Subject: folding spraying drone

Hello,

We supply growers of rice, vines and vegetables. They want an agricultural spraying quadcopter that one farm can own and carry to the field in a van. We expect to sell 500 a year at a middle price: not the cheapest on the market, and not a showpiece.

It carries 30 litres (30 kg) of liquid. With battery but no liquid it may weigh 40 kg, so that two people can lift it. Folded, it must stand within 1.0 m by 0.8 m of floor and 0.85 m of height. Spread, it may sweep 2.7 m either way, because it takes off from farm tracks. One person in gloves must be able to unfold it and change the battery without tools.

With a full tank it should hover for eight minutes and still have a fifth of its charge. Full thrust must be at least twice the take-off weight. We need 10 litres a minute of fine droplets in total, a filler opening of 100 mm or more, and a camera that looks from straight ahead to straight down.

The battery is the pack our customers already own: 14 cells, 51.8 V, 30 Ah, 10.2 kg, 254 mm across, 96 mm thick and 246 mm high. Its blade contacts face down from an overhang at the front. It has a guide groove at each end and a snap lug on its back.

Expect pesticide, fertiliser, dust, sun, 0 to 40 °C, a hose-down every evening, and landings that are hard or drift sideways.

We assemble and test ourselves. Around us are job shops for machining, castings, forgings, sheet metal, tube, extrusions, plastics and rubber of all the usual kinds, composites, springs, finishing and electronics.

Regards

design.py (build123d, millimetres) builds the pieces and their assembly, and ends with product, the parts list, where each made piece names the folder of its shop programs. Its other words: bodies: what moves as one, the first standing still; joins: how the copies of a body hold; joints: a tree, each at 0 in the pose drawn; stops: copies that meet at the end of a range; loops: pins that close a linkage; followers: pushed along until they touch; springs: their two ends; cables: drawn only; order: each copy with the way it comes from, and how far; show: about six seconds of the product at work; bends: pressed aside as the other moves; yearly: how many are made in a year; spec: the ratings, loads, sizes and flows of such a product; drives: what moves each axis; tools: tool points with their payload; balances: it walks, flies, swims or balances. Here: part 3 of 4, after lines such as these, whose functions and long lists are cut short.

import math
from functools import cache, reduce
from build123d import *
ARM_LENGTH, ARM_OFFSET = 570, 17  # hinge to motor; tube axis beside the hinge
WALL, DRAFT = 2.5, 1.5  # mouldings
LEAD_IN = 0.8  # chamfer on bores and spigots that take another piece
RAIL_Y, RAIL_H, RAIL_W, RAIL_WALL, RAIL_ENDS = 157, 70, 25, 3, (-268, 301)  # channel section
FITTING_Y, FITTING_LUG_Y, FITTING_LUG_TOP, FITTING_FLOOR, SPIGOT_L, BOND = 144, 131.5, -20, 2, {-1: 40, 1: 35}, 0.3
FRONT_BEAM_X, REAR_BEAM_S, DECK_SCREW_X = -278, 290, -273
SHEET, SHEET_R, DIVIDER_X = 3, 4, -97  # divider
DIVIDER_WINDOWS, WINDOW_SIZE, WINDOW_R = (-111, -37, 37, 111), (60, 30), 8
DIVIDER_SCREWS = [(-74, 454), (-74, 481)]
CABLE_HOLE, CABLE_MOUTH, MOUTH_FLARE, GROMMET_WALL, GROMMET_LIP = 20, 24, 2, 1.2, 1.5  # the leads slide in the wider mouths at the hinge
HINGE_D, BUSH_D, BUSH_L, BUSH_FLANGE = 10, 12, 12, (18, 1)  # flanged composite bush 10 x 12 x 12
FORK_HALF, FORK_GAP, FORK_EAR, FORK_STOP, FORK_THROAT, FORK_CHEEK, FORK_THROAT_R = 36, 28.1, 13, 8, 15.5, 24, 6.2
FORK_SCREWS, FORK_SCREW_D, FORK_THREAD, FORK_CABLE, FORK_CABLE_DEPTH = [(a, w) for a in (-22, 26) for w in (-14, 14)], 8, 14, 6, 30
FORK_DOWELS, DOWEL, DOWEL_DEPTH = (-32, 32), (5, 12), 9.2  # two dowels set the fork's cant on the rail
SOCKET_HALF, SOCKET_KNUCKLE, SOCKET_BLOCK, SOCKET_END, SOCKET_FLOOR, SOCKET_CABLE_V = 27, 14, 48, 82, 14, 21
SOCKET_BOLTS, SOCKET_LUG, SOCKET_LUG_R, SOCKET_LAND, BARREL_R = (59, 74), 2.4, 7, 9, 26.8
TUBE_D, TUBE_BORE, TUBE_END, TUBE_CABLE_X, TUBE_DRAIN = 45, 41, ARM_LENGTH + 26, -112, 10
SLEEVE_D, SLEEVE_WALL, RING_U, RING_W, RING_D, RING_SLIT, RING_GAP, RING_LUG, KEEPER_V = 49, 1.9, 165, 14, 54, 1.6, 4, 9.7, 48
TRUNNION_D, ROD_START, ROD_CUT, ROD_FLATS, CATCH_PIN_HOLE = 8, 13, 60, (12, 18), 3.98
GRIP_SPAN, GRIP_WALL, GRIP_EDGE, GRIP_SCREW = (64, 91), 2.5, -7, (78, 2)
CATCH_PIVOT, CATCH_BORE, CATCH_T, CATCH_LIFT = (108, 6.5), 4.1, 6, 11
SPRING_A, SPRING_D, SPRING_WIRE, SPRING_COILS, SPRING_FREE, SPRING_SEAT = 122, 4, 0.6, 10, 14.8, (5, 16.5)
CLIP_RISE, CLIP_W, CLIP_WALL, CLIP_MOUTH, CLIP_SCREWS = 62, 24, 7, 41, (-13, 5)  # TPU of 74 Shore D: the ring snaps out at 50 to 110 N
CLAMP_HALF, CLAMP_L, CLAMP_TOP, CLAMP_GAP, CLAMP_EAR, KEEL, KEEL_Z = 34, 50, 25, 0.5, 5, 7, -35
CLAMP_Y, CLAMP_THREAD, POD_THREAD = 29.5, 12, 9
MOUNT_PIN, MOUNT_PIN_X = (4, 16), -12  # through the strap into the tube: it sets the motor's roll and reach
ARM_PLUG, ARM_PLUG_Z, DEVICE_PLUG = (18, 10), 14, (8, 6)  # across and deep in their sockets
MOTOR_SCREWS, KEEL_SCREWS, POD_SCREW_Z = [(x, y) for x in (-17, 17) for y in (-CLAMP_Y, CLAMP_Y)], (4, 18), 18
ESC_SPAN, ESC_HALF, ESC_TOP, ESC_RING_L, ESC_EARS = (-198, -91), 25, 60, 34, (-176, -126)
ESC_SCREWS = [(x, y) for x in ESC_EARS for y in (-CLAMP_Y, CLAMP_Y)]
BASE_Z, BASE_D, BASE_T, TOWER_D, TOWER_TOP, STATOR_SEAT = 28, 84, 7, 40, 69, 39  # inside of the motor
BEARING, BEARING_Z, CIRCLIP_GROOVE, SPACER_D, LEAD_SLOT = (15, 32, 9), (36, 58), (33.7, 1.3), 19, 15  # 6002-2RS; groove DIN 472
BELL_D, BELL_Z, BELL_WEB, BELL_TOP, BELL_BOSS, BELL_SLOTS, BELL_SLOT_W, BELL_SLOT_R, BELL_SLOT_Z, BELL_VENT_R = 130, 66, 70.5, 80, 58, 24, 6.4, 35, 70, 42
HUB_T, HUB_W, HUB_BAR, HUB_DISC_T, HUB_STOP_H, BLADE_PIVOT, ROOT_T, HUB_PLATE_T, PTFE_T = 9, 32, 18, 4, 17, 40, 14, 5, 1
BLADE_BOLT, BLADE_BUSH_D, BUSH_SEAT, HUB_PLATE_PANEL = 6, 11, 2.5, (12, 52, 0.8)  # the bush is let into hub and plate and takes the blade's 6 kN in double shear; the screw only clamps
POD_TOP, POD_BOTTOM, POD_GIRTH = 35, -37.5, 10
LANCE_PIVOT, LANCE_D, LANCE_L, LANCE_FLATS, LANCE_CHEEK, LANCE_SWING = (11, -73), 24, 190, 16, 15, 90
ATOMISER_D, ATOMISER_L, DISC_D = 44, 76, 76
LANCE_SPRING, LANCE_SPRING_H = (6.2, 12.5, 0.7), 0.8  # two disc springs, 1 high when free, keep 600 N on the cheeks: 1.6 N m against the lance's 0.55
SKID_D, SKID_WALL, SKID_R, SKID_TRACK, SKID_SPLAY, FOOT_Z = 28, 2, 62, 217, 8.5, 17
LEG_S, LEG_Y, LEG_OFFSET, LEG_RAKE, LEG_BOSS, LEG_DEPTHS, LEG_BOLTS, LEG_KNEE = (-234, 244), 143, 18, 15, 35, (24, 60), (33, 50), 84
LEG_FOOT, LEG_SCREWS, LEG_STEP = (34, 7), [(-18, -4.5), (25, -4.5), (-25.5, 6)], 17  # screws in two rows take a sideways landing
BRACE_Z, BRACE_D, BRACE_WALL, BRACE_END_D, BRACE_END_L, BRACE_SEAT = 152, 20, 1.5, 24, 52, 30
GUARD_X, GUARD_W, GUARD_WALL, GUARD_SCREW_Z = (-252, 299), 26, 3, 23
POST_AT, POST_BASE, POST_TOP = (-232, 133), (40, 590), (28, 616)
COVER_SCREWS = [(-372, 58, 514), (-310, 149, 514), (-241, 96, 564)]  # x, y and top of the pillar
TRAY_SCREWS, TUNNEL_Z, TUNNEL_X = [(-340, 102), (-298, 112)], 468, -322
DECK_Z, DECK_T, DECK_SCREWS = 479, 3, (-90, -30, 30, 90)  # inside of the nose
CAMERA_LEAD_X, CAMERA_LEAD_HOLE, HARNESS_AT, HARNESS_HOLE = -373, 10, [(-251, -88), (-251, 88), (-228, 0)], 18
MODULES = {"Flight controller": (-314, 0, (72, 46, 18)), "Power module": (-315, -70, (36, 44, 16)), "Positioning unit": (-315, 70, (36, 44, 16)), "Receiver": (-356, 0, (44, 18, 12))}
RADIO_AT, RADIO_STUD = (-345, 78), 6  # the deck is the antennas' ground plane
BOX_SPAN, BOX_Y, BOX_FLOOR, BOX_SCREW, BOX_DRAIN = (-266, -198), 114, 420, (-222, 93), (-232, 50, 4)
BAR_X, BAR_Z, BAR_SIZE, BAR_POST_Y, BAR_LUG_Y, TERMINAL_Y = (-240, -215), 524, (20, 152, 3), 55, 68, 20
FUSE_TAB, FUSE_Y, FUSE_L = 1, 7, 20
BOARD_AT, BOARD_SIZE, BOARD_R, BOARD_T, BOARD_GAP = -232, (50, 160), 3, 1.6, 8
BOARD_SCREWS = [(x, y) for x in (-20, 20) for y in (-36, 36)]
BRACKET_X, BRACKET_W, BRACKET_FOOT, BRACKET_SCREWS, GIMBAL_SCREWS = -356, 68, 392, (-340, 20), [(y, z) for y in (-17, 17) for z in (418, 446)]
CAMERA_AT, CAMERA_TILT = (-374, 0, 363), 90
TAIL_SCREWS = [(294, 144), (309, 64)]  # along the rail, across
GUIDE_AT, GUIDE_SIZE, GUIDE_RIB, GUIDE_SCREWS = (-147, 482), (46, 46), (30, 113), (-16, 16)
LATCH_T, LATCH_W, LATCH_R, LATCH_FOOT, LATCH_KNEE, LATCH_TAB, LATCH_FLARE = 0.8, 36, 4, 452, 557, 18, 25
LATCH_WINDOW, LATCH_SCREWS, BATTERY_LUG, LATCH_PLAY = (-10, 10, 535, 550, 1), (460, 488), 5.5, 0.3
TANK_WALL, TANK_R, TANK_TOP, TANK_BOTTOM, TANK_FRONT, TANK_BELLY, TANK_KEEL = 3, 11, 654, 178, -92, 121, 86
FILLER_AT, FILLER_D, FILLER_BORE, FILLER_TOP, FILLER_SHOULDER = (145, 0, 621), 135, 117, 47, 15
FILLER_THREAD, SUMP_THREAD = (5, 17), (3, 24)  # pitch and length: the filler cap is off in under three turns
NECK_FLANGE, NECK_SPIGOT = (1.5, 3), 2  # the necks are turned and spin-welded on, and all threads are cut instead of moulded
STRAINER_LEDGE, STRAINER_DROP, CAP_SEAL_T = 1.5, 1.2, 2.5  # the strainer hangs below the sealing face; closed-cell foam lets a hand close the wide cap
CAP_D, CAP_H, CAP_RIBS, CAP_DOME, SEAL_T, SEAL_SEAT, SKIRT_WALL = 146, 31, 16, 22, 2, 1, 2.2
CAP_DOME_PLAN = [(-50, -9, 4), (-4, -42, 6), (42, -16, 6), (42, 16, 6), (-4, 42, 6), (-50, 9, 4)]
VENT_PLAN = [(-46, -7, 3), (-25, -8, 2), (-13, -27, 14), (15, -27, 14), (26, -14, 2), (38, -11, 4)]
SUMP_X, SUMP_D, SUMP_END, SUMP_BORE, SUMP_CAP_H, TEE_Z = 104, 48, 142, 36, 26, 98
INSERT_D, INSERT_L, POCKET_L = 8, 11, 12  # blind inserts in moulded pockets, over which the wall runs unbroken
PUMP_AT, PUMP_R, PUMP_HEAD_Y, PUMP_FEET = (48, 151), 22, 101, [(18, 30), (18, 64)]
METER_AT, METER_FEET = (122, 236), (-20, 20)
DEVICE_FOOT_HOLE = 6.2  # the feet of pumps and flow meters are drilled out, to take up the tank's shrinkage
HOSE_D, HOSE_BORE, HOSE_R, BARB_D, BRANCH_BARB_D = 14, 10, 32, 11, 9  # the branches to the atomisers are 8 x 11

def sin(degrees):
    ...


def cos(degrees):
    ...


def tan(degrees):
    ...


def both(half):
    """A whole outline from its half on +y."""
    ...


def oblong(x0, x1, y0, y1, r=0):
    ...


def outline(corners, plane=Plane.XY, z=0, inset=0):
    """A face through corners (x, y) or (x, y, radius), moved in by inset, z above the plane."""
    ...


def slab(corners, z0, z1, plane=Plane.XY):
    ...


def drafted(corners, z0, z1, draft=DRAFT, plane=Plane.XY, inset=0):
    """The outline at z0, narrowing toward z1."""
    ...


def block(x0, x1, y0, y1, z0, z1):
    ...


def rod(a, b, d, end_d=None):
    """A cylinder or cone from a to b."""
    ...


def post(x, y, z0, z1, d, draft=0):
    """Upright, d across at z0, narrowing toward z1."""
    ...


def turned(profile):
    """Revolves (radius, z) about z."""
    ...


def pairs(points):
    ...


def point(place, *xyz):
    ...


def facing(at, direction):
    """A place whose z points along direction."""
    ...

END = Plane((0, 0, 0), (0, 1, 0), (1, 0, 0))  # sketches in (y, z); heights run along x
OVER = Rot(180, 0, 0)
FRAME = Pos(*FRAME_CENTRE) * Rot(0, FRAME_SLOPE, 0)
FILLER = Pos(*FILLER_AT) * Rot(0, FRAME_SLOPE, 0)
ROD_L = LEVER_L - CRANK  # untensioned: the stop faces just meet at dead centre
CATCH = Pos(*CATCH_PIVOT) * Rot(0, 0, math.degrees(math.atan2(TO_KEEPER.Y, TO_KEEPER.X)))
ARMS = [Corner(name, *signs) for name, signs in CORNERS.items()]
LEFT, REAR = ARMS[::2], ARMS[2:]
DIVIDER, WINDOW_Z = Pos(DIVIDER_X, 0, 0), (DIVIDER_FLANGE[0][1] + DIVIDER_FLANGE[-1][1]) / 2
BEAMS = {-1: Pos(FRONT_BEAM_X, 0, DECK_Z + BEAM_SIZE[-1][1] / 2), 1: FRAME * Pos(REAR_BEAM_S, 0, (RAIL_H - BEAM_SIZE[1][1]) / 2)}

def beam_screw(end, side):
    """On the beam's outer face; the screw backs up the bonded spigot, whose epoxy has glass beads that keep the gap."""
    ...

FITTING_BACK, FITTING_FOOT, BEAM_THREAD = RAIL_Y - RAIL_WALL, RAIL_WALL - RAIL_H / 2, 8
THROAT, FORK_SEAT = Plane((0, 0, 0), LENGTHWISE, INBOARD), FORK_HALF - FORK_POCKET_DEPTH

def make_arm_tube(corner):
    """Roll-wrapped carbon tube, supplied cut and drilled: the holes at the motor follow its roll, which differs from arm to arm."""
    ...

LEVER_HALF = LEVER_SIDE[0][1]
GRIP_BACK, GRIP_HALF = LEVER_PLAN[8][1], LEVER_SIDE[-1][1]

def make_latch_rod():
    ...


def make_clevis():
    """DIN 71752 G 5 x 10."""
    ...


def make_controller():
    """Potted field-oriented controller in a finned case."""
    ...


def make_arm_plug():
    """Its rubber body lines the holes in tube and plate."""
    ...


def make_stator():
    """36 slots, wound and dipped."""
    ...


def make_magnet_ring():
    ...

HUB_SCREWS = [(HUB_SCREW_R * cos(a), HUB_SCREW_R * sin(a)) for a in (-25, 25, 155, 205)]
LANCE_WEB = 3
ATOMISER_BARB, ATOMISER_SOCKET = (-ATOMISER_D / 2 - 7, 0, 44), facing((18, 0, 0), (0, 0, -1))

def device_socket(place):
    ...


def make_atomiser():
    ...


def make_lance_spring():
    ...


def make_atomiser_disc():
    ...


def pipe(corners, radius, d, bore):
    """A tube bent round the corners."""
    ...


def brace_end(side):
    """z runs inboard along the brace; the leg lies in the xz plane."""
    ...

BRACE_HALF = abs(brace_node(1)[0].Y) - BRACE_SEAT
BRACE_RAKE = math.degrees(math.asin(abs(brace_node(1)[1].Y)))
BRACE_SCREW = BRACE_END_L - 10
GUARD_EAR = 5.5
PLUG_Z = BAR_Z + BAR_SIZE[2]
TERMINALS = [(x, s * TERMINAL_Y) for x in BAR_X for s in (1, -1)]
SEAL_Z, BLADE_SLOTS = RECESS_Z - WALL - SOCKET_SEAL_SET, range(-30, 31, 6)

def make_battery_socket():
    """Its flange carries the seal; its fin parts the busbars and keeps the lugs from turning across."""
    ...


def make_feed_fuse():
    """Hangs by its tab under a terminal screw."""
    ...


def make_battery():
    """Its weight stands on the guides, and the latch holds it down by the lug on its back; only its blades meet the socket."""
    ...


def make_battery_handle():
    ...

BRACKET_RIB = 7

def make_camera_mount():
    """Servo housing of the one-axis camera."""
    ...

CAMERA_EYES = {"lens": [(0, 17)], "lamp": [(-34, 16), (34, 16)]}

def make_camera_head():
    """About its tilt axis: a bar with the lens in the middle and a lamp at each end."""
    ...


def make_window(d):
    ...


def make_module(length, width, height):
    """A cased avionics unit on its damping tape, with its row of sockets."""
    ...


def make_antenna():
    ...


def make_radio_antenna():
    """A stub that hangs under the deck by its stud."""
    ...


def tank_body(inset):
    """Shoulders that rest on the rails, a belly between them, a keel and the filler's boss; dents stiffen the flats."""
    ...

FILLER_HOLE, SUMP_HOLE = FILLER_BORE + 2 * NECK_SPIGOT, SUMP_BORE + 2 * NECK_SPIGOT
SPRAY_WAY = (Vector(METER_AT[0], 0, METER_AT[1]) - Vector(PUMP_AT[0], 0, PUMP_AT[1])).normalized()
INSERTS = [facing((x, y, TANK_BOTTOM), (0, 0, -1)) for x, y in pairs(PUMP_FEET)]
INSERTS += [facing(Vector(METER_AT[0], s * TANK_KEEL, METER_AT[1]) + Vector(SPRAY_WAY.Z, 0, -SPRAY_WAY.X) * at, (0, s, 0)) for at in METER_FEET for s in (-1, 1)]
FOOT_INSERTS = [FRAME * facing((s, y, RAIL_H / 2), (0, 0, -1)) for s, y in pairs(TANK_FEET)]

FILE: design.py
@cache
def tank_skin(inset):
    """With the inserts' pockets, or the bosses that the wall forms over them."""
    r = INSERT_D / 2 + inset
    foot = [(r + 1.5, 1), (r + 1.5, 0.5 - inset), (r, -1 - inset)] if inset else [(r, 1)]  # the melt fills the corner round a boss
    pocket = turned([(0, 1), *foot, (r, -POCKET_L - inset, inset), (0, -POCKET_L - inset)])
    return tank_body(inset).cut(*(place * pocket for place in INSERTS + FOOT_INSERTS))


def make_tank():
    with BuildPart() as tank:
        add(tank_skin(0))
        add(tank_skin(TANK_WALL), mode=Mode.SUBTRACT)
        add([FILLER * post(0, 0, FILLER_SHOULDER - 6, FILLER_TOP, FILLER_HOLE), post(SUMP_X, 0, SUMP_END, TANK_BOTTOM + 6, SUMP_HOLE)], mode=Mode.SUBTRACT)
    return tank.part


FILLER_NECK, SUMP_NECK = (FILLER_D, FILLER_BORE, FILLER_TOP - FILLER_SHOULDER, STRAINER_LEDGE, *FILLER_THREAD), (SUMP_D, SUMP_BORE, TANK_BOTTOM - SUMP_END, 0, *SUMP_THREAD)


def neck_profile(d, bore, high, ledge, pitch, length):
    """From the mouth down the thread, over relief and flange to the spigot, and up the bore to the strainer's ledge; the tank's skin lies at z = 0."""
    (wide, thick), r, root, spigot = NECK_FLANGE, d / 2, d / 2 - pitch * 2 / 3, bore / 2 + NECK_SPIGOT - 0.1
    seat = [(bore / 2, high - STRAINER_DROP), (bore / 2 + ledge, high - STRAINER_DROP)] if ledge else []
    return [(bore / 2 + ledge, high), (r - pitch / 2, high), (r, high - pitch / 2), (r, high - length), (root, high - length), (root, thick), (r + wide, thick), (r + wide, 0), (spigot, 0), (spigot, -TANK_WALL), (bore / 2, -TANK_WALL), *seat]


def make_filler_neck():
    with BuildPart() as neck:
        revolve(outline(neck_profile(*FILLER_NECK), Plane.XZ), Axis.Z)
    return neck.part


def make_sump_neck():
    with BuildPart() as neck:
        revolve(outline(neck_profile(*SUMP_NECK), Plane.XZ), Axis.Z)
    return neck.part


SEAL_SET = 0.85 * SEAL_T  # both seals as squeezed
CAP_Z = FILLER_TOP + SEAL_SET  # underside of the cap's top
VENT_D = 14


def skirt_bore(d, pitch):
    """As moulded, under the thread's core."""
    return d - 1.1 * pitch - 0.8


def skirt_room(d, pitch, length, depth, threaded):
    """As moulded, with a plain mouth that finds the neck, and the thread that is cut in it; the uncut top holds the seal."""
    out = math.copysign(1, depth)
    return [post(0, 0, 0, out * length, skirt_bore(d, pitch), -0.7), post(0, 0, out * length, depth, d + 0.5, -0.7)] + [post(0, 0, out * SEAL_SEAT, out * length, d)] * threaded


def cap_room(threaded):
    return skirt_room(FILLER_D, *FILLER_THREAD, WALL - CAP_H - 1, threaded) + [drafted(CAP_DOME_PLAN, -1, CAP_DOME, 6, inset=WALL - 0.4)]


def make_cap(threaded=True):
    """Thread 135 x 5; ribs to grip, and a dome that holds the vent."""
    skirt = FILLER_D / 2 + SKIRT_WALL
    with BuildPart() as cap:
        add(turned([(0, WALL - CAP_H), (skirt + 0.3, WALL - CAP_H), (skirt, WALL, 2), (0, WALL)]))
        with PolarLocations(skirt, CAP_RIBS):
            add(drafted(oblong(-1, CAP_D / 2 - skirt, -1.3, 1.3), WALL - CAP_H, 0.5, 0.6))
        add(drafted(CAP_DOME_PLAN, 0, CAP_DOME + WALL, 6))
        add(cap_room(threaded) + [post(0, 0, 0, CAP_DOME + WALL, VENT_D)], mode=Mode.SUBTRACT)
    return cap.part


VENT_CHANNEL, VENT_CHANNEL_H = (-50, 4, -4, 4), 1.5


def make_vent():
    """A splash guard over the breather: its stem snaps into the cap, and air enters by the open channel under its tongue."""
    with BuildPart() as vent:
        add(drafted(both(VENT_PLAN), 0, 3, 10))
        add(turned([(4, 0), (VENT_D / 2, 0), (VENT_D / 2, -WALL), (VENT_D / 2 + 0.5, -WALL - 0.5), (VENT_D / 2 - 1, -WALL - 3), (4.2, -WALL - 3)]))
        add([block(*VENT_CHANNEL, -8, VENT_CHANNEL_H) - turned(oblong(4, 60, -10, 0))], mode=Mode.SUBTRACT)
        add([block(-x, x, -y, y, 2.6, 3) for x, y in ((12, 0.6), (0.6, 12))], mode=Mode.SUBTRACT)
    return vent.part


def make_strainer():
    with BuildPart() as strainer:
        r, rim = FILLER_BORE / 2 - 1, FILLER_BORE / 2 + STRAINER_LEDGE - 0.25
        add(turned([(0, -60), (r - 12, -60), (r, 0), (rim, 0), (rim, 1), (r - 1, 1), (r - 13, -59), (0, -59)]))
        with PolarLocations(28, 6):
            add(post(0, 0, -61, -58, 22), mode=Mode.SUBTRACT)  # mesh panels
    return strainer.part


def make_ring(bore, outside, thick):
    with BuildPart() as ring:
        Cylinder(outside / 2, thick, align=(Align.CENTER, Align.CENTER, Align.MIN))
        Hole(bore / 2)
    return ring.part


CAP_SEAL, SUMP_SEAL = (FILLER_BORE - 2, skirt_bore(FILLER_D, FILLER_THREAD[0]) - 0.4), (SUMP_BORE - 2, skirt_bore(SUMP_D, SUMP_THREAD[0]) - 0.4)


def make_cap_seal():
    return make_ring(*CAP_SEAL, CAP_SEAL_T)


def make_sump_seal():
    return make_ring(*SUMP_SEAL, SEAL_T)


TEE_THREAD, TEE_PITCH, SUMP_BOSS = 16, 1.5, 14


def make_sump_cap(threaded=True):
    """Thread 48 x 3; the tee screws into its boss."""
    r, boss = SUMP_D / 2 + SKIRT_WALL, TEE_THREAD / 2 + 2.6
    with BuildPart() as cap:
        revolve(outline([(0, SUMP_CAP_H), (r + 0.3, SUMP_CAP_H), (r, -3.5, 3), (boss + 0.2, -3.5), (boss, -SUMP_BOSS), (0, -SUMP_BOSS)], Plane.XZ), Axis.Z)
        tee = post(0, 0, 0, -SUMP_BOSS, TEE_THREAD) if threaded else post(0, 0, 0, -SUMP_BOSS, TEE_THREAD - TEE_PITCH - 0.6, -0.6)
        add(skirt_room(SUMP_D, *SUMP_THREAD, SUMP_CAP_H, threaded) + [tee], mode=Mode.SUBTRACT)
    return cap.part


TEE_TOP = SUMP_END - SEAL_SET - SUMP_BOSS - TEE_Z


def make_tee():
    with BuildPart() as tee:
        add([rod((0, -14, 0), (0, 14, 0), 20), rod((0, -32, 0), (0, 32, 0), BARB_D), post(0, 0, 0, TEE_TOP, 19), post(0, 0, 0, TEE_TOP + 11, TEE_THREAD)])
        add([rod((0, -32, 0), (0, 32, 0), 8), post(0, 0, 0, TEE_TOP + 11, 10)], mode=Mode.SUBTRACT)
    return tee.part


PUMP_CENTRE = Vector(PUMP_AT[0], PUMP_HEAD_Y, PUMP_AT[1])
METER_CENTRE = Vector(METER_AT[0], PUMP_HEAD_Y, METER_AT[1])
SUCTION_CORNER = Vector(SUMP_X, PUMP_HEAD_Y, TEE_Z)
SUCTION_WAY = (SUCTION_CORNER - PUMP_CENTRE).normalized()
BARB = (PUMP_R + 2, PUMP_R + 19)  # from the middle of a pump's head or a flow meter
PUMP_SOCKET, METER_SOCKET = facing((PUMP_AT[0], 118, PUMP_AT[1]), (0, 1, 0)), Pos(0, 0, 18)


def make_pump_right():
    x, z = PUMP_AT
    with BuildPart() as pump:
        add([rod((x, 14, z), (x, 86, z), 2 * PUMP_R - 3), rod((x, 86, z), (x, 114, z), 2 * PUMP_R), rod((x, 114, z), (x, 118, z), 26)])
        add([slab(oblong(at - 7, x + 8, y - 7, y + 7, 3), TANK_BOTTOM - 5, TANK_BOTTOM - 1) for at, y in PUMP_FEET] + [block(x - 8, x + 8, 23, 71, z, TANK_BOTTOM - 2)])
        add([rod(PUMP_CENTRE, PUMP_CENTRE + w * BARB[1], BARB_D) for w in (SUCTION_WAY, SPRAY_WAY)])
        add([rod(PUMP_CENTRE, PUMP_CENTRE + w * BARB[1], 8) for w in (SUCTION_WAY, SPRAY_WAY)] + [rod((x, 95, z), (x, 107, z), 32)], mode=Mode.SUBTRACT)
        add([post(at, y, TANK_BOTTOM - 6, TANK_BOTTOM, DEVICE_FOOT_HOLE) for at, y in PUMP_FEET] + [device_socket(PUMP_SOCKET)], mode=Mode.SUBTRACT)
    return pump.part


def make_pump_left():
    return mirror(make_pump_right(), Plane.XZ)


def make_flow_meter():
    """x along the flow, z away from the tank."""
    foot = TANK_KEEL + 1 - PUMP_HEAD_Y
    with BuildPart() as meter:
        add([slab(oblong(-BARB[0], BARB[0], -13, 13, 5), foot, 13), slab(oblong(-7, 7, -27, 27, 5), foot, foot + 4), post(0, 0, 13, 18, 22), rod((-BARB[1], 0, 0), (0, 0, 0), BARB_D), rod((0, 0, 0), (BARB[1], 0, 0), BRANCH_BARB_D)])
        add([rod((-BARB[1], 0, 0), (BARB[1], 0, 0), 7)] + [post(0, y, foot, 0, DEVICE_FOOT_HOLE) for y in METER_FEET] + [device_socket(METER_SOCKET)], mode=Mode.SUBTRACT)
    return meter.part


def make_suction_hose():
    """From the tee along x, then along y to the pump."""
    with BuildPart() as hose:
        add(pipe([Vector(15, 0), Vector(PUMP_HEAD_Y, 0), Vector(PUMP_HEAD_Y, (SUCTION_CORNER - PUMP_CENTRE).length - BARB[0])], HOSE_R, HOSE_D, HOSE_BORE))
    return hose.part


def make_pressure_hose():
    return make_ring(HOSE_BORE, HOSE_D, (METER_CENTRE - PUMP_CENTRE).length - 2 * BARB[0] - 1)


def make_hose_clip():
    with BuildPart() as clip:
        add([post(0, 0, -3.5, 3.5, HOSE_D + 1)] + [block(s * 2, s * 2.6, 6, 15, -3, 3) for s in (1, -1)])
        add(post(0, 0, -4, 4, HOSE_D - 0.2), mode=Mode.SUBTRACT)
    return clip.part


def make_tank_insert():
    """Its shank is knurled both ways, and is pressed in hot instead of being moulded in"""
    r, end = INSERT_D / 2, -INSERT_L
    with BuildPart() as insert:
        add(turned([(0, end), (r, end), (r, 0), (6, 0), (6, 1), (2.5, 1), (2.5, end + 1), (0, end + 1)]))
    return insert.part


DEVICE_PLUG_L = 14


def make_device_plug():
    d, deep = DEVICE_PLUG
    with BuildPart() as plug:
        add(turned([(0, -deep), (d / 2, -deep), (d / 2, 0), (5, 0), (5, 6), (4.2, 6), (3.2, DEVICE_PLUG_L), (0, DEVICE_PLUG_L)]))
    return plug.part


# ================================================================ standard parts
HEADS = {"ISO4762": {3: (5.5, 3), 4: (7, 4), 5: (8.5, 5), 6: (10, 6)}, "ISO7380": {3: (5.7, 1.65), 4: (7.6, 2.2), 5: (9.5, 2.75), 6: (10.5, 3.3), 8: (14, 4.4)},
         "ISO4017": {6: (10, 4), 10: (16, 6.4)}, "TAPPING": {4.2: (8, 3.1)}}
FLANGED_HEADS = {5: (11.8, 1, 8.7)}  # ISO 7380-2: flange, its thickness, dome
NUTS = {4: (7, 5), 5: (8, 6.2), 6: (10, 7)}  # ISO 10511


def hexagon(flats):
    return [(flats / math.sqrt(3) * cos(a), flats / math.sqrt(3) * sin(a)) for a in range(0, 360, 60)]


def make_screw(standard, d, length):
    across, high = HEADS[standard][d]
    with BuildPart() as screw:
        if standard == "ISO4017":
            add(slab(hexagon(across), 0, high))
        else:
            crown = across / 2 - 0.3 if standard == "ISO4762" else across * 0.3
            add(turned([(0, 0), (across / 2, 0), (across / 2, high - 0.3 if standard == "ISO4762" else high * 0.3), (crown, high), (0, high)]))
            add(slab(hexagon(d * 0.6), high * 0.4, high), mode=Mode.SUBTRACT)
        add(post(0, 0, 0, -length, d))
    return screw.part


def make_flanged_screw(d, length):
    (flange, thick, dome), high = FLANGED_HEADS[d], HEADS["ISO7380"][d][1]
    with BuildPart() as screw:
        add(turned([(0, -length), (d / 2, -length), (d / 2, 0), (flange / 2, 0), (flange / 2, thick), (dome / 2, thick), (dome * 0.35, high, 2), (0, high)]))
        add(slab(hexagon(d * 0.6), high * 0.2, high), mode=Mode.SUBTRACT)
    return screw.part


def make_pivot_bolt(d, grip, length):
    """A plain shank through the joint, thread for the nut only."""
    across, high = HEADS["ISO4017"][d]
    with BuildPart() as bolt:
        add([slab(hexagon(across), 0, high), post(0, 0, 0, -grip, d - 0.04), post(0, 0, -grip, LEAD_IN - length, d), post(0, 0, LEAD_IN - length, -length, d, 45)])
    return bolt.part


def make_nut(d, flats=None, high=None):
    with BuildPart() as nut:
        add(slab(hexagon(flats or NUTS[d][0]), 0, high or NUTS[d][1]))
        Hole(d / 2)
    return nut.part


def make_pin(d, length):
    with BuildPart() as pin:
        add(post(0, 0, 0, length, d))
    return pin.part


def make_pillar(d, flats, length, stud):
    """Hexagon spacer, tapped at the top; a stud or a second tapped hole below."""
    with BuildPart() as pillar:
        add([slab(hexagon(flats), 0, length)] + [post(0, 0, 0, -stud, d) for _ in range(bool(stud))])
        add([post(0, 0, length, length - min(3 * d, length - 1), d)] + [post(0, 0, 0, 3 * d, d) for _ in range(not stud)], mode=Mode.SUBTRACT)
    return pillar.part


def make_hinge_bush():
    bore, r, (flange, thick) = HINGE_D / 2 + 0.02, BUSH_D / 2 + 0.025, BUSH_FLANGE
    with BuildPart() as bush:
        add(turned([(bore, thick - BUSH_L), (r, thick - BUSH_L), (r, 0), (flange / 2, 0), (flange / 2, thick / 2), (flange / 2 - thick, thick), (bore + 0.4, thick), (bore, thick - 0.4)]))
    return bush.part


def make_circlip():
    outer = CIRCLIP_GROOVE[0] / 2
    with BuildPart() as clip:
        with BuildSketch():
            Circle(outer)
            with Locations((0, -0.6)):
                Circle(outer - 2.6, mode=Mode.SUBTRACT)
            with Locations((-5.6, -12.6), (5.6, -12.6)):
                Circle(2.7)
                Circle(1.25, mode=Mode.SUBTRACT)
            Rectangle(6.6, 2 * outer, align=(Align.CENTER, Align.MAX), mode=Mode.SUBTRACT)
        extrude(amount=1.2)
    return clip.part


def make_grommet(hole, length):
    r, bore, lip = hole / 2 + 0.04, hole / 2 - GROMMET_WALL, GROMMET_LIP
    with BuildPart() as grommet:
        add(turned([(bore, -length), (r - 0.4, -length), (r, 1 - length), (r, 0), (r + lip, 0), (r + lip, lip), (bore + 0.5, lip), (bore, lip - 0.5)]))
    return grommet.part


def make_window_grommet():
    window = oblong(-WINDOW_SIZE[0] / 2, WINDOW_SIZE[0] / 2, -WINDOW_SIZE[1] / 2, WINDOW_SIZE[1] / 2, WINDOW_R)
    with BuildPart() as grommet:
        extrude(outline(window, inset=-0.04), SHEET + 0.5, (0, 0, -1))
        extrude(outline(window, inset=-GROMMET_LIP), GROMMET_WALL, (0, 0, 1))
        extrude(outline(window, inset=GROMMET_WALL), 2 * SHEET, both=True, mode=Mode.SUBTRACT)
    return grommet.part


def make_cable_lug():
    with BuildPart() as lug:
        add([slab(oblong(-5, 9, -5, 5, 4), 0, 1.5), rod((9, 0, 3.5), (21, 0, 3.5), 7), block(7, 10, -2, 2, 0, 3)])
        Hole(2.65)
    return lug.part


# ================================================================ parts list: every piece with the places of its copies
PIECES, MAKERS, COPIES = {}, {}, {}
ALU, SHEET_ALU, EXTRUDED, HARD_ALU = "aluminium 6061-T6", "aluminium 5052-H32", "aluminium 6063-T6", "aluminium 7075-T6"
STAINLESS, HARD_STAINLESS = "stainless steel 303", "stainless steel 420"
BLACK, DARK, TAN, GREY = "#1c1c1e anodised aluminium", "#38383b anodised aluminium", "#c9b684 plastic", "#77787a plastic"
BLACK_PLASTIC, BRIGHT = "#1e1e20 plastic", "stainless steel"
LINKS = {"hinge": None, "pad": None, "clip": None, "leg": None, "stub": None, "arm": "arm", "drive": "arm", "rotor": "rotor", "lever": "lever", "rod": "rod", "lance": "lance"}
HERE = Location()


def fixed(*places):
    return [(None, "frame", place) for place in places]


def each(link, *places, arms=ARMS, body=None):
    """Copies on a link of each arm. A place may depend on the arm."""
    body = body or LINKS[link]
    return [(c, f"{c.name} {body}" if body else "frame", getattr(c, link) * (p if isinstance(p, Location) else p(c))) for c in arms for p in places]


def upright(x, y, z):
    """On a hinge's own axes, z above the middle; a negative z hangs below."""
    return lambda c: Pos(x, y) * c.up * (Pos(0, 0, z) if z > 0 else Pos(0, 0, z) * OVER)


def made(name, material, finish, copies, **more):
    folder = name.lower().replace(" ", "_")
    PIECES[name], MAKERS[name], COPIES[name] = {"folder": folder, "material": material, "finish": finish, **more}, globals()["make_" + folder], copies


def bought(name, what, maker, copies, **more):
    PIECES[name], MAKERS[name], COPIES[name] = {"bought": what, **more}, maker, copies


def screws(name, standard, d, length, copies, finish=BRIGHT):
    bought(name, f"{standard} {'' if standard == 'TAPPING' else 'M'}{d}x{length} stainless", lambda: make_screw(standard, d, length), copies, finish=finish)


def nuts(name, d, copies):
    bought(name, f"ISO10511 M{d} stainless", lambda: make_nut(d), copies, finish=BRIGHT)


def thread(d, pitch, start, end, male=False):
    return {"male": male, "d": d, "pitch": pitch, "from": list(start), "to": list(end)}


def socket_thread(place):
    return thread(DEVICE_PLUG[0], 1, place.position, point(place, 0, 0, -DEVICE_PLUG[1] - 1))


def names(piece, corner=None):
    return [f"{piece}-{k}" for k, (c, _, _) in enumerate(COPIES[piece], 1) if corner in (None, c)]


def one(piece, corner=None):
    return names(piece, corner)[0]


def copies(piece):
    shape = MAKERS[piece]()
    return [place * shape for _, _, place in COPIES[piece]]


A_HAND, B_HAND = ([c for c in ARMS if c.hand == hand] for hand in (1, -1))
SIDES, DOWN, UP = (-1, 1), (0, 0, -1), (0, 0, 1)
DARK_STEEL = "blackened stainless steel"
# Screws in tapped metal holes are set with thread locker, which the joins leave out

# frame
made("Rail left", EXTRUDED, DARK, fixed(FRAME))
made("Rail right", EXTRUDED, DARK, fixed(FRAME))
for end, name in ((-1, "Front"), (1, "Rear")):
    made(f"{name} beam", EXTRUDED, BLACK, fixed(BEAMS[end]))
    made(f"{name} fitting left", ALU, BLACK, fixed(FRAME))
    made(f"{name} fitting right", ALU, BLACK, fixed(FRAME))
screws("Beam screw", "ISO7380", 5, BEAM_THREAD, fixed(*(BEAMS[end] * beam_screw(end, side) for end in BEAMS for side in SIDES)))
made("Divider", SHEET_ALU, DARK, fixed(DIVIDER))
bought("Window grommet", "rubber cable grommet for a 60 x 30 mm window", make_window_grommet, fixed(*(DIVIDER * END.location * Pos(y, WINDOW_Z, SHEET) for y in DIVIDER_WINDOWS[::3])), material="rubber EPDM", finish="black rubber", grams=1.5)
made("Fork A", ALU, DARK, each("hinge", HERE, arms=A_HAND))
made("Fork B", ALU, DARK, each("hinge", HERE, arms=B_HAND))
screws("Fork screw", "ISO7380", FORK_SCREW_D, 25, each("pad", *(Pos(a, w, RAIL_Y - FITTING_Y) for a, w in FORK_SCREWS)))
bought("Fork dowel", f"ISO2338 {DOWEL[0]}x{DOWEL[1]}", lambda: make_pin(*DOWEL), each("pad", *(Pos(a, 0, -DOWEL_DEPTH) for a in FORK_DOWELS)))
bought("Grommet", "rubber cable grommet for a 20 mm hole", lambda: make_grommet(CABLE_HOLE, 19), each("pad", Pos(FORK_CABLE, 0, RAIL_Y - FITTING_Y)), material="rubber EPDM", finish="black rubber", grams=2)
screws("Divider screw", "ISO7380", 5, 16, fixed(*(facing((x, s * RAIL_Y, z), (0, s, 0)) for x, z in DIVIDER_SCREWS for s in SIDES)))
nuts("Divider nut", 5, fixed(*(facing((x, s * (RAIL_Y - RAIL_WALL - SHEET), z), (0, -s, 0)) for x, z in DIVIDER_SCREWS for s in SIDES)))
made("Stow clip", "TPU", BLACK_PLASTIC, each("clip", HERE))
screws("Clip screw", "ISO7380", 5, 20, each("clip", *(facing((CLIP_WALL, y, 0), (1, 0, 0)) for y in CLIP_SCREWS)))
nuts("Clip nut", 5, each("clip", *(facing((-RAIL_WALL, y, 0), (-1, 0, 0)) for y in CLIP_SCREWS)))
made("Battery guide", "PA6-GF30", BLACK_PLASTIC, fixed(*(Plane((GUIDE_AT[0], s * (RAIL_Y - RAIL_WALL), GUIDE_AT[1]), (s, 0, 0), (0, -s, 0)).location for s in SIDES)))
screws("Guide screw", "TAPPING", 4.2, 16, fixed(*(facing((GUIDE_AT[0], s * RAIL_Y, GUIDE_AT[1] + z), (0, s, 0)) for z in GUIDE_SCREWS for s in SIDES)))

# landing gear
made("Leg socket A", ALU, BLACK, each("leg", HERE, arms=B_HAND))
made("Leg socket B", ALU, BLACK, each("leg", HERE, arms=A_HAND))
screws("Leg screw", "ISO4762", 5, 20, each("leg", *(lambda c, x=x, y=y: Pos(x, -c.hand * y, -LEG_FOOT[1]) * OVER for x, y in LEG_SCREWS)))
screws("Skid bolt", "ISO7380", 5, 45, each("stub", *(lambda c, z=z: facing((0, -c.hand * LEG_BOSS / 2, z), (0, -c.hand, 0)) for z in LEG_BOLTS)))
nuts("Skid nut", 5, each("stub", *(lambda c, z=z: facing((0, c.hand * LEG_BOSS / 2, z), (0, c.hand, 0)) for z in LEG_BOLTS)))
made("Skid left", EXTRUDED, "#2a2a2b paint", fixed(HERE))
made("Skid right", EXTRUDED, "#2a2a2b paint", fixed(HERE))

BRACE = brace_end(1) * Pos(0, 0, BRACE_HALF + BRACE_SEAT)
made("Brace", EXTRUDED, "#2a2a2b paint", fixed(BRACE))
made("Brace end", ALU, BLACK, fixed(*(brace_end(s) for s in SIDES)))
screws("Brace bolt", "ISO7380", 6, 40, fixed(*(brace_end(s) * Pos(0, 0, -SKID_D / 2 / cos(BRACE_RAKE) - 5.25 * tan(BRACE_RAKE)) * OVER for s in SIDES)), DARK_STEEL)
screws("Brace screw", "ISO7380", 4, 30, fixed(*(brace_end(s) * facing((BRACE_END_D / 2, 0, BRACE_SCREW), (1, 0, 0)) for s in SIDES)))
nuts("Brace nut", 4, fixed(*(brace_end(s) * facing((-BRACE_END_D / 2, 0, BRACE_SCREW), (-1, 0, 0)) for s in SIDES)))
GUARDS = [Plane((x, s * SKID_TRACK, FOOT_Z), (0, s, 0), (s, 0, 0)).location for s in SIDES for x in GUARD_X]
made("Foot guard", "TPU", "#2c2c2d plastic", fixed(*GUARDS))
screws("Guard screw", "ISO4762", 4, 16, fixed(*(g * facing((GUARD_EAR, GUARD_SCREW_Z, 0), (1, 0, 0)) for g in GUARDS)))
nuts("Guard nut", 4, fixed(*(g * facing((-GUARD_EAR, GUARD_SCREW_Z, 0), (-1, 0, 0)) for g in GUARDS)))

# arms and latches
ON_TUBE = Pos(0, ARM_OFFSET)
RING = Plane((RING_U, ARM_OFFSET, 0), (0, 1, 0), (1, 0, 0)).location
made("Socket", ALU, DARK, each("arm", HERE))
bought("Hinge bush", "flanged composite bush 10 x 12 x 12, flange 18", make_hinge_bush, each("arm", upright(0, 0, SOCKET_HALF), upright(0, 0, -SOCKET_HALF)), material="steel", finish="bronze", grams=4)
bought("Hinge bolt", "close-tolerance hexagon bolt M10 x 75, short thread, stainless", lambda: make_pivot_bolt(HINGE_D, 2 * FORK_SEAT - 2, 75), each("hinge", upright(0, 0, FORK_SEAT)), material="stainless steel", finish=BRIGHT, grams=56,
       threads=[thread(10, 1.5, (0, 0, 2 - 2 * FORK_SEAT), (0, 0, -75), True)])
bought("Hinge nut", "thin all-metal lock nut M10, stainless", lambda: make_nut(10, 16, 6), each("hinge", upright(0, 0, -FORK_SEAT)), material="stainless steel", finish=BRIGHT, grams=7,
       threads=[thread(10, 1.5, (0, 0, 0), (0, 0, 6))])  # sets the hinge's end play
bought("Socket grommet", "short rubber cable grommet for a 24 mm hole", lambda: make_grommet(CABLE_MOUTH, SOCKET_FLOOR - FORK_STOP), each("arm", facing((SOCKET_FLOOR, SOCKET_CABLE_V, 0), (1, 0, 0))), material="rubber EPDM", finish="black rubber", grams=0.7)
made("Sleeve", EXTRUDED, DARK, each("arm", ON_TUBE))
for c in ARMS:
    bought(f"Arm tube {c.name}", f"woven carbon fibre tube 45 x 41, drilled for the {c.name} arm", lambda c=c: make_arm_tube(c), each("arm", ON_TUBE, arms=[c]), material="carbon fibre", finish="#303032 plastic", grams=244)
made("Liner", EXTRUDED, "aluminium", each("arm", Plane((SOCKET_FLOOR, ARM_OFFSET, 0), (0, 0, 1), (1, 0, 0)).location))
bought("Tube grommet", "rubber cable grommet for a 10 mm hole", lambda: make_grommet(TUBE_DRAIN, 4), each("drive", Pos(TUBE_CABLE_X, 0, -TUBE_D / 2) * OVER, arms=REAR), material="rubber EPDM", finish="black rubber", grams=0.3)
screws("Tube bolt", "ISO4762", 5, 65, each("arm", *(upright(u, ARM_OFFSET, BARREL_R) for u in SOCKET_BOLTS)), DARK_STEEL)
nuts("Tube nut", 5, each("arm", *(upright(u, ARM_OFFSET, -BARREL_R) for u in SOCKET_BOLTS)))
made("Catch ring", ALU, DARK, each("arm", RING))
screws("Keeper screw", "ISO7380", 4, 20, each("arm", Pos(RING_U, KEEPER_V, RING_LUG)))
made("Lever", ALU, DARK, each("lever", HERE))
bought("Lever bolt", "close-tolerance hexagon bolt M6 x 47, short thread, stainless", lambda: make_pivot_bolt(6, 2 * LEVER_HALF - 2, 47), each("lever", upright(0, 0, LEVER_HALF)), material="stainless steel", finish=BRIGHT, grams=12,
       threads=[thread(6, 1, (0, 0, 2 - 2 * LEVER_HALF), (0, 0, -47), True)])
nuts("Lever nut", 6, each("lever", upright(0, 0, -LEVER_HALF)))
made("Grip", "PA6", TAN, each("lever", HERE))
screws("Grip screw", "ISO7380", 3, 8, each("lever", *(upright(*GRIP_SCREW, s * (GRIP_HALF + GRIP_WALL + 0.3)) for s in SIDES)))
made("Catch", ALU, "#a3121f anodised aluminium", each("lever", CATCH, body="catch"))
bought("Catch pin", "ISO2338 4x24", lambda: make_pin(4, 2 * GRIP_HALF), each("lever", Pos(*CATCH_PIVOT, -GRIP_HALF)))
made("Catch spring", "stainless steel 304", BRIGHT, each("lever", facing((SPRING_A, SPRING_SEAT[0], 0), (0, 1, 0))))
made("Trunnion", HARD_STAINLESS, BRIGHT, each("rod", Pos(ROD_L, 0)), threads=[thread(5, 0.8, (-TRUNNION_D / 2, 0, 0), (TRUNNION_D / 2, 0, 0))])
# Turning the rod sets the latch's preload. Its clevis end, the clevis and the nut have left-hand threads, listed without their hand
bought("Latch rod", f"turnbuckle rod M5 x {ROD_CUT}, left- and right-hand, stainless", make_latch_rod, each("rod", facing((ROD_START, 0, 0), (-1, 0, 0))), material="stainless steel", finish="chrome", grams=8,
       threads=[thread(5, 0.8, (0, 0, 0), (0, 0, -ROD_FLATS[0]), True), thread(5, 0.8, (0, 0, -ROD_FLATS[1]), (0, 0, -ROD_CUT), True)])
bought("Clevis", "clevis DIN 71752 G 5 x 10, left-hand, stainless", make_clevis, each("rod", HERE), material="stainless steel", finish=BRIGHT, grams=9, threads=[thread(5, 0.8, (20, 0, 0), (10, 0, 0))])
bought("Rod nut", "thin nut M5, left-hand, stainless", lambda: make_nut(5, 8, 2.7), each("rod", facing((20, 0, 0), (1, 0, 0))), material="stainless steel", finish=BRIGHT, grams=1, threads=[thread(5, 0.8, (0, 0, 0), (0, 0, 2.7))])
bought("Clevis bolt", "close-tolerance button head bolt M5 x 17, short thread, stainless", lambda: make_screw("ISO7380", 5, 17), each("rod", upright(0, 0, 5)), material="stainless steel", finish=BRIGHT, grams=3,
       threads=[thread(5, 0.8, (0, 0, -9), (0, 0, -17), True)])
nuts("Clevis nut", 5, each("rod", upright(0, 0, -5)))

# drives
made("Saddle", EXTRUDED, BLACK, each("drive", HERE))
made("Strap", EXTRUDED, BLACK, each("drive", HERE))
bought("Mount pin", f"ISO2338 {MOUNT_PIN[0]}x{MOUNT_PIN[1]}", lambda: make_pin(*MOUNT_PIN), each("drive", Pos(MOUNT_PIN_X, 0, KEEL_Z)))
made("Collar", EXTRUDED, DARK, each("drive", Pos(ESC_EARS[0], 0)))
made("Mount plate", SHEET_ALU, BLACK, each("drive", Pos(0, 0, CLAMP_TOP)))
screws("Clamp screw", "ISO4762", 5, 16, each("drive", *(Pos(0, s * CLAMP_Y, -CLAMP_GAP - CLAMP_EAR) * OVER for s in SIDES)))
screws("Motor screw", "ISO4762", 5, 40, each("drive", *(Pos(x, y, -CLAMP_GAP - CLAMP_EAR) * OVER for x, y in MOTOR_SCREWS)))
bought("Controller", "potted FOC speed controller 14S 60 V, 60 A steady, 150 A peak", make_controller, each("drive", HERE), material="aluminium", finish=DARK, grams=270)
bought("Arm plug", "keyed waterproof plug, 2 x 150 A peak and 3 signal pins", make_arm_plug, each("drive", HERE), material="PA6", finish=BLACK_PLASTIC, grams=20)
screws("Controller screw", "ISO4762", 4, 14, each("drive", *(Pos(x, y, BASE_Z + 5) for x, y in ESC_SCREWS)))
nuts("Controller nut", 4, each("drive", *(Pos(x, y, CLAMP_TOP) * OVER for x, y in ESC_SCREWS[2:])))
made("Motor base", ALU, BLACK, each("drive", HERE))
bought("Bearing outer ring", "BEARING 6002 2RS C3", lambda: make_ring(20.5, *BEARING[1:]), each("drive", *(Pos(0, 0, z) for z in BEARING_Z)))
bought("Bearing inner ring", "BEARING 6002 2RS C3", lambda: make_ring(BEARING[0], 20.4, BEARING[2]), each("rotor", *(Pos(0, 0, z) for z in BEARING_Z)))
made("Bearing spacer", ALU, "aluminium", each("rotor", Pos(0, 0, BEARING_Z[0] + BEARING[2])))
bought("Circlip", "bore circlip DIN 472 32 x 1.2, groove 33.7 x 1.3", make_circlip, each("drive", Pos(0, 0, BEARING_Z[0] - 1.2)), material="spring steel", finish="blackened spring steel", grams=2.3, flexible=True)
made("Bell spacer", ALU, "aluminium", each("rotor", Pos(0, 0, BEARING_Z[1] + BEARING[2])))
MOTOR = "frameless outrunner motor set 96 x 22, 85 rpm/V, 58 V, 2400 W steady"
bought("Stator", MOTOR, make_stator, each("drive", HERE), material="copper", finish="copper", grams=690)
bought("Magnet ring", MOTOR, make_magnet_ring, each("rotor", HERE), material="neodymium", finish="nickel", grams=110)
made("Yoke", "mild steel S235", "#121213 paint", each("rotor", HERE))
made("Bell", ALU, BLACK, each("rotor", HERE))
made("Shaft", HARD_STAINLESS, BRIGHT, each("rotor", HERE))
bought("Shaft washer", "large washer ISO 7093 M6, 6.4 x 18 x 1.6", lambda: make_ring(6.4, 18, 1.6), each("rotor", Pos(0, 0, BEARING_Z[0]) * OVER), material="steel", finish=BRIGHT, grams=3)
screws("Shaft screw", "ISO7380", 6, 12, each("rotor", Pos(0, 0, BEARING_Z[0] - 1.6) * OVER))
made("Pod A", "ASA", GREY, each("drive", HERE))
made("Pod B", "ASA", GREY, each("drive", HERE))
screws("Pod screw", "ISO7380", 4, 10, each("drive", *(facing((0, s * (CLAMP_HALF + WALL), POD_SCREW_Z), (0, s, 0)) for s in SIDES)), DARK_STEEL)
screws("Keel screw", "ISO7380", 4, 8, each("drive", *(Pos(x, 0, POD_BOTTOM) * OVER for x in KEEL_SCREWS), arms=ARMS[:2]), DARK_STEEL)
HUB_TOP = BELL_TOP + HUB_T
PLATE_Z = HUB_TOP + ROOT_T + 2 * PTFE_T
made("Hub", HARD_ALU, DARK, each("rotor", Pos(0, 0, BELL_TOP)))
screws("Hub screw", "ISO4762", 5, 12, each("rotor", *(Pos(x, y, BELL_TOP + HUB_DISC_T) for x, y in HUB_SCREWS)), DARK_STEEL)
made("Hub plate", HARD_ALU, DARK, each("rotor", Pos(0, 0, PLATE_Z)))
made("Blade bush", STAINLESS, BRIGHT, each("rotor", *(Pos(0, s * BLADE_PIVOT, HUB_TOP - BUSH_SEAT) for s in (1, -1))))
bought("Blade washer", "ptfe washer 11 x 28 x 1", lambda: make_ring(BLADE_BUSH_D, 28, PTFE_T), each("rotor", *(Pos(0, s * BLADE_PIVOT, z) for z in (HUB_TOP, PLATE_Z - PTFE_T) for s in (1, -1))), material="PTFE", finish=BLACK_PLASTIC, grams=1)
screws("Blade bolt", "ISO7380", BLADE_BOLT, 30, each("rotor", *(Pos(0, s * BLADE_PIVOT, PLATE_Z + HUB_PLATE_T) for s in (1, -1))), DARK_STEEL)
for hand, arms in (("CCW", A_HAND), ("CW", B_HAND)):
    for shot in ("Blade", "Blade core"):
        made(f"{shot} {hand}", "PA6-GF30", "#333335 plastic", [(c, f"{c.name} blade {k}", place) for c in arms for k, place in enumerate(c.blades, 1)])

# spray lances
CHEEK = LANCE_FLATS / 2 + 0.05 + LANCE_WEB
# The valve opens whenever its pump is called: the tank's head then floods the impeller and drives the air out through the atomiser. Shut, it keeps the tank from draining.
ATOMISER = "rotary atomiser with brushless motor, driver and normally closed direct-acting solenoid valve, 58 V 65 W"
made("Lance bracket", EXTRUDED, DARK, each("drive", HERE, arms=REAR))
screws("Lance screw", "ISO7380", 4, 12, each("drive", *(Pos(x, 0, POD_BOTTOM - LANCE_WEB) * OVER for x in KEEL_SCREWS), arms=REAR))
made("Lance", "acetal (POM)", "#29292b plastic", each("lance", HERE, arms=REAR))
screws("Lance bolt", "ISO7380", 6, 35, each("drive", facing((LANCE_PIVOT[0], CHEEK, LANCE_PIVOT[1]), (0, 1, 0)), arms=REAR))
LANCE_STACK = facing((LANCE_PIVOT[0], -CHEEK, LANCE_PIVOT[1]), (0, -1, 0))
bought("Lance spring", "disc spring DIN 2093 A, 12.5 x 6.2 x 0.7, 660 N", make_lance_spring, each("drive", LANCE_STACK * Pos(0, 0, LANCE_SPRING_H) * OVER, LANCE_STACK * Pos(0, 0, LANCE_SPRING_H), arms=REAR),
       material="stainless spring steel 301", finish=BRIGHT, grams=0.5, flexible=True)
nuts("Lance nut", 6, each("drive", LANCE_STACK * Pos(0, 0, 2 * LANCE_SPRING_H), arms=REAR))
bought("Atomiser", ATOMISER, make_atomiser, each("lance", Pos(0, 0, LANCE_L), arms=REAR), material="aluminium", finish=DARK, grams=200, threads=[thread(16, 2, (0, 0, 0), (0, 0, -12), True), socket_thread(ATOMISER_SOCKET)])
bought("Atomiser disc", ATOMISER, make_atomiser_disc, each("lance", Pos(0, 0, LANCE_L + ATOMISER_L), arms=REAR, body="disc"), material="POM", finish=BLACK_PLASTIC, grams=25)

# nose, avionics and supply
UNDER_DECK = DECK_Z - DECK_T
BOARD = Pos(BOARD_AT, 0, UNDER_DECK - BOARD_GAP) * OVER * Rot(0, 0, 90)
BAR_POSTS = pairs([(x, BAR_POST_Y) for x in BAR_X])
BAR_ENDS = [Pos(x, s * BAR_LUG_Y, 0) * Rot(0, 0, s * turn) for x, turn in zip(BAR_X, (58, 82)) for s in SIDES]
made("Deck", SHEET_ALU, BLACK, fixed(Pos(0, 0, UNDER_DECK)))
bought("Deck grommet", "rubber cable grommet for an 18 mm hole", lambda: make_grommet(HARNESS_HOLE, 4), fixed(*(Pos(x, y, UNDER_DECK) * OVER for x, y in HARNESS_AT)), material="rubber EPDM", finish="black rubber", grams=0.6)
bought("Camera grommet", "rubber cable grommet for a 10 mm hole", lambda: make_grommet(CAMERA_LEAD_HOLE, 4), fixed(Pos(CAMERA_LEAD_X, 0, UNDER_DECK) * OVER), material="rubber EPDM", finish="black rubber", grams=0.3)
screws("Deck screw", "ISO4762", 4, 8, fixed(*(Pos(DECK_SCREW_X, y, UNDER_DECK) * OVER for y in DECK_SCREWS)))
made("Nose cover", "ASA", TAN, fixed(HERE))
made("Nose tray", "ASA", TAN, fixed(HERE))
made("Power box", "PA6-GF30 V0", BLACK_PLASTIC, fixed(HERE))
screws("Tray screw", "ISO4762", 3, 6, fixed(*(Pos(x, y, UNDER_DECK - WALL) * OVER for x, y in pairs(TRAY_SCREWS + [BOX_SCREW]))))
for name, spots in (("Short pillar", COVER_SCREWS[:2]), ("Long pillar", COVER_SCREWS[2:])):
    high = spots[0][2] - DECK_Z
    bought(name, f"hexagon standoff M3 x {high}, male-female", lambda high=high: make_pillar(3, 5.5, high, 5), fixed(*(Pos(x, y, DECK_Z) for x, y, _ in pairs(spots))), material="aluminium", finish="aluminium", grams=high / 15,
           threads=[thread(3, 0.5, (0, 0, 0), (0, 0, -5), True), thread(3, 0.5, (0, 0, high), (0, 0, high - 9))])
screws("Cover screw", "ISO4762", 3, 8, fixed(*(Pos(x, y, z + WALL) for x, y, z in pairs(COVER_SCREWS))), DARK_STEEL)
bought("Antenna", "helical GNSS antenna 22 x 42, 5 V", make_antenna, fixed(*(Pos(x, y, POST_TOP[1] - WALL) for x, y in pairs([POST_AT]))), material="plastic", finish=BLACK_PLASTIC, grams=18)
for (name, (x, y, size)), what, grams in zip(MODULES.items(), ("agricultural flight controller with IMU and barometer 5 V 5 W", "power management unit 60 V to 12 V and 5 V, 40 W", "dual-antenna RTK positioning unit 5 V 2 W", "radio and video receiver 12 V 4 W"), (87, 40, 45, 30)):
    bought(name, what, lambda size=size: make_module(*size), fixed(Pos(x, y, DECK_Z) * Rot(0, 0, 90 if y <= 0 else -90)), material="aluminium", finish=DARK, grams=grams)
RADIOS = [Pos(x, y, UNDER_DECK) for x, y in pairs([RADIO_AT])]
bought("Radio antenna", "2.4 GHz stub antenna for control and video, with bulkhead stud", make_radio_antenna, fixed(*RADIOS), material="plastic", finish=BLACK_PLASTIC, grams=6,
       threads=[thread(RADIO_STUD, 1, (0, 0, 0), (0, 0, DECK_T + 6), True)])
bought("Antenna nut", f"ISO4035 M{RADIO_STUD} stainless", lambda: make_nut(RADIO_STUD, 10, 3.2), fixed(*(place * Pos(0, 0, DECK_T) for place in RADIOS)), finish=BRIGHT)
made("Power board", "FR4", "green plastic", fixed(BOARD))
bought("Board pillar", "hexagon standoff M3 x 8, male-female", lambda: make_pillar(3, 5.5, BOARD_GAP, 5), fixed(*(Pos(BOARD_AT + x, y, UNDER_DECK) * OVER for x, y in BOARD_SCREWS)), material="brass", finish="brass", grams=1.5,
       threads=[thread(3, 0.5, (0, 0, 0), (0, 0, -5), True), thread(3, 0.5, (0, 0, BOARD_GAP), (0, 0, 1))])
screws("Board screw", "ISO7380", 3, 6, fixed(*(Pos(BOARD_AT + x, y, UNDER_DECK - BOARD_GAP - BOARD_T) * OVER for x, y in BOARD_SCREWS)))
made("Busbar", "copper", "tin", fixed(*(Pos(x, 0, BAR_Z) for x in BAR_X)))
POST_H = BAR_Z - DECK_Z
bought("Busbar post", f"insulating standoff M5 x {POST_H}", lambda: make_pillar(5, 11, POST_H, 0), fixed(*(Pos(x, y, DECK_Z) for x, y in BAR_POSTS)), material="PA6", finish="#9c2a1e plastic", grams=9,
       threads=[thread(5, 0.8, (0, 0, 0), (0, 0, 15)), thread(5, 0.8, (0, 0, POST_H), (0, 0, POST_H - 15))])
screws("Post screw", "ISO7380", 5, 12, fixed(*(Pos(x, y, UNDER_DECK) * OVER for x, y in BAR_POSTS)))
screws("Busbar screw", "ISO7380", 5, 12, fixed(*(Pos(x, y, PLUG_Z) for x, y in BAR_POSTS)))
bought("Battery socket", "potted blade battery socket 60 V, 300 A steady, 600 A peak, with floating sprung contacts and precharge contact", make_battery_socket, fixed(HERE), material="PA6", finish="#3c3e40 plastic", grams=140, threads=[thread(5, 0.8, (x, y, PLUG_Z), (x, y, PLUG_Z + 12)) for x, y in TERMINALS])
made("Socket seal", "foam", "black rubber", fixed(Pos(0, 0, SEAL_Z)))
bought("Feed fuse", "bolt-on fuse 15 A 80 V DC", make_feed_fuse, fixed(Pos(*TERMINALS[0], BAR_Z)), material="plastic", finish=BLACK_PLASTIC, grams=6)
screws("Terminal screw", "ISO7380", 5, 12, fixed(*(Pos(x, y, BAR_Z - FUSE_TAB * (k == 0)) * OVER for k, (x, y) in enumerate(TERMINALS))))
LUGS = [end * place for end in BAR_ENDS for place in (Pos(0, 0, PLUG_Z), Pos(0, 0, BAR_Z) * OVER)]
bought("Cable lug", "tubular cable lug 10 mm2, M5", make_cable_lug, fixed(*LUGS), material="copper", finish="tin", grams=4)
screws("Lug screw", "ISO7380", 5, 16, fixed(*(end * Pos(0, 0, PLUG_Z + 1.5) for end in BAR_ENDS)))
nuts("Lug nut", 5, fixed(*(end * Pos(0, 0, BAR_Z - 1.5) * OVER for end in BAR_ENDS)))
made("Battery latch", "stainless spring steel 301", BRIGHT, fixed(DIVIDER), flexible=True)
screws("Latch screw", "ISO7380", 4, 10, fixed(*(DIVIDER * facing((-LATCH_T, 0, z), (-1, 0, 0)) for z in LATCH_SCREWS)))
nuts("Latch nut", 4, fixed(*(DIVIDER * facing((SHEET, 0, z), (1, 0, 0)) for z in LATCH_SCREWS)))
BATTERY = "lithium battery 14S 51.8 V 30 Ah with protection board, fuse, switch and thermistor"
bought("Battery", BATTERY, make_battery, fixed(HERE), material="plastic", finish="#808184 plastic", grams=10140)
bought("Battery handle", BATTERY, make_battery_handle, fixed(HERE), material="plastic", finish="#2b2b2d plastic", grams=60)
CAMERA = "one-axis FPV camera with tilt servo and two lamps, 12 V 10 W"
CAMERA_HEAD = Pos(*CAMERA_AT)
made("Camera bracket", "ASA", TAN, fixed(HERE))
screws("Bracket screw", "ISO4762", 3, 16, fixed(*(Pos(x, y, TUNNEL_Z - 3.4) * OVER for x, y in pairs([BRACKET_SCREWS]))))
bought("Camera mount", CAMERA, make_camera_mount, fixed(HERE), material="plastic", finish="#3a3a3c plastic", grams=85,
       threads=[thread(3, 0.5, (BRACKET_X - BRACKET_RIB, y, z), (BRACKET_X - BRACKET_RIB - 8, y, z)) for y, z in GIMBAL_SCREWS])
screws("Camera screw", "ISO7380", 3, 16, fixed(*(facing((BRACKET_X + WALL, y, z), (1, 0, 0)) for y, z in GIMBAL_SCREWS)))
bought("Camera head", CAMERA, make_camera_head, [(None, "camera", CAMERA_HEAD)], material="plastic", finish="#2c2c2e plastic", grams=70)
for name, finish in (("lens", "#18243c paint"), ("lamp", "chrome")):
    bought(f"Camera {name}", CAMERA, lambda name=name: make_window(CAMERA_EYES[name][0][1]), [(None, "camera", CAMERA_HEAD * facing((-21, y, 0), (-1, 0, 0))) for y, _ in CAMERA_EYES[name]], material="glass", finish=finish, grams=2)
made("Tail cover", "ASA", GREY, fixed(FRAME))
screws("Tail screw", "ISO4762", 3, 6, fixed(*(FRAME * Pos(s, y, RAIL_H / 2 + WALL) for s, y in pairs(TAIL_SCREWS))), DARK_STEEL)

# tank and spray line
CAP, SUMP_CAP, TEE = FILLER * Pos(0, 0, CAP_Z), Pos(SUMP_X, 0, SUMP_END - SEAL_SET), Pos(SUMP_X, 0, TEE_Z)
mirrored = lambda v, s: Vector(v.X, s * v.Y, v.Z)
WHITE = "#ececee plastic"
made("Tank", "HDPE", WHITE, fixed(HERE))
for name, (d, _, high, _, pitch, length), place in (("Filler neck", FILLER_NECK, FILLER * Pos(0, 0, FILLER_SHOULDER)), ("Sump neck", SUMP_NECK, Pos(SUMP_X, 0, TANK_BOTTOM) * OVER)):
    made(name, "HDPE", WHITE, fixed(place), threads=[thread(d, pitch, (0, 0, high), (0, 0, high - length), True)])
made("Cap", "PP", TAN, fixed(CAP), threads=[thread(FILLER_D, FILLER_THREAD[0], (0, 0, -FILLER_THREAD[1]), (0, 0, -SEAL_SEAT))])
made("Vent", "silicone", "#d2682c plastic", fixed(CAP * Pos(0, 0, CAP_DOME + WALL)))
made("Cap seal", "foam", "black rubber", fixed(FILLER * Pos(0, 0, FILLER_TOP)))
bought("Strainer", "tank filler strainer 115, 40 mesh", make_strainer, fixed(FILLER * Pos(0, 0, FILLER_TOP - STRAINER_DROP)), material="PP", finish="white plastic", grams=30)
made("Sump cap", "PP", BLACK_PLASTIC, fixed(SUMP_CAP), threads=[thread(SUMP_D, SUMP_THREAD[0], (0, 0, SUMP_THREAD[1]), (0, 0, SEAL_SEAT)), thread(TEE_THREAD, TEE_PITCH, (0, 0, -SUMP_BOSS), (0, 0, 0))])
made("Sump seal", "rubber EPDM", "black rubber", fixed(SUMP_CAP))
bought("Tee", "swivel hose tee 10 mm, M16 x 1.5 stem with O-ring", make_tee, fixed(TEE), material="POM", finish=BLACK_PLASTIC, grams=18, threads=[thread(TEE_THREAD, TEE_PITCH, (0, 0, TEE_TOP), (0, 0, TEE_TOP + 11), True)])
bought("Tank insert", "blind knurled heat-set insert M5 with flange, stainless", make_tank_insert, fixed(*INSERTS, *FOOT_INSERTS), material="stainless steel", finish=BRIGHT, grams=4, threads=[thread(5, 0.8, (0, 0, 1), (0, 0, 1 - INSERT_L))])
PUMP_SOCKETS = [facing(mirrored(PUMP_SOCKET.position, s), (0, s, 0)) for s in SIDES]
METERS = [Plane(mirrored(METER_CENTRE, s), SPRAY_WAY, (0, s, 0)).location for s in SIDES]
for side, maker, socket in zip(("left", "right"), (make_pump_left, make_pump_right), PUMP_SOCKETS):
    bought(f"Pump {side}", f"brushless impeller pump with driver 58 V 80 W, 6 L/min at 1 bar, {side}-hand", maker, fixed(HERE), material="plastic", finish=BLACK_PLASTIC, grams=290, threads=[socket_thread(socket)])

bought("Flow meter", "electromagnetic flow meter 10 mm, 12 V 1 W", make_flow_meter, fixed(*METERS), material="plastic", finish=BLACK_PLASTIC, grams=55, threads=[socket_thread(METER_SOCKET)])
bought("Device plug", "keyed waterproof M8 plug, 4 pins, 60 V 4 A", make_device_plug, fixed(*PUMP_SOCKETS, *(meter * METER_SOCKET for meter in METERS)) + each("lance", Pos(0, 0, LANCE_L) * ATOMISER_SOCKET, arms=REAR),
       material="PA6", finish=BLACK_PLASTIC, grams=4, threads=[thread(DEVICE_PLUG[0], 1, (0, 0, 0), (0, 0, -DEVICE_PLUG[1]), True)])
screws("Tank screw", "ISO7380", 5, 12, fixed(*(place * Pos(0, 0, 5) for place in INSERTS)))
FOOT_SCREW = (5, 12)  # its flange spans the rail's wide hole; tightened to 2 N m
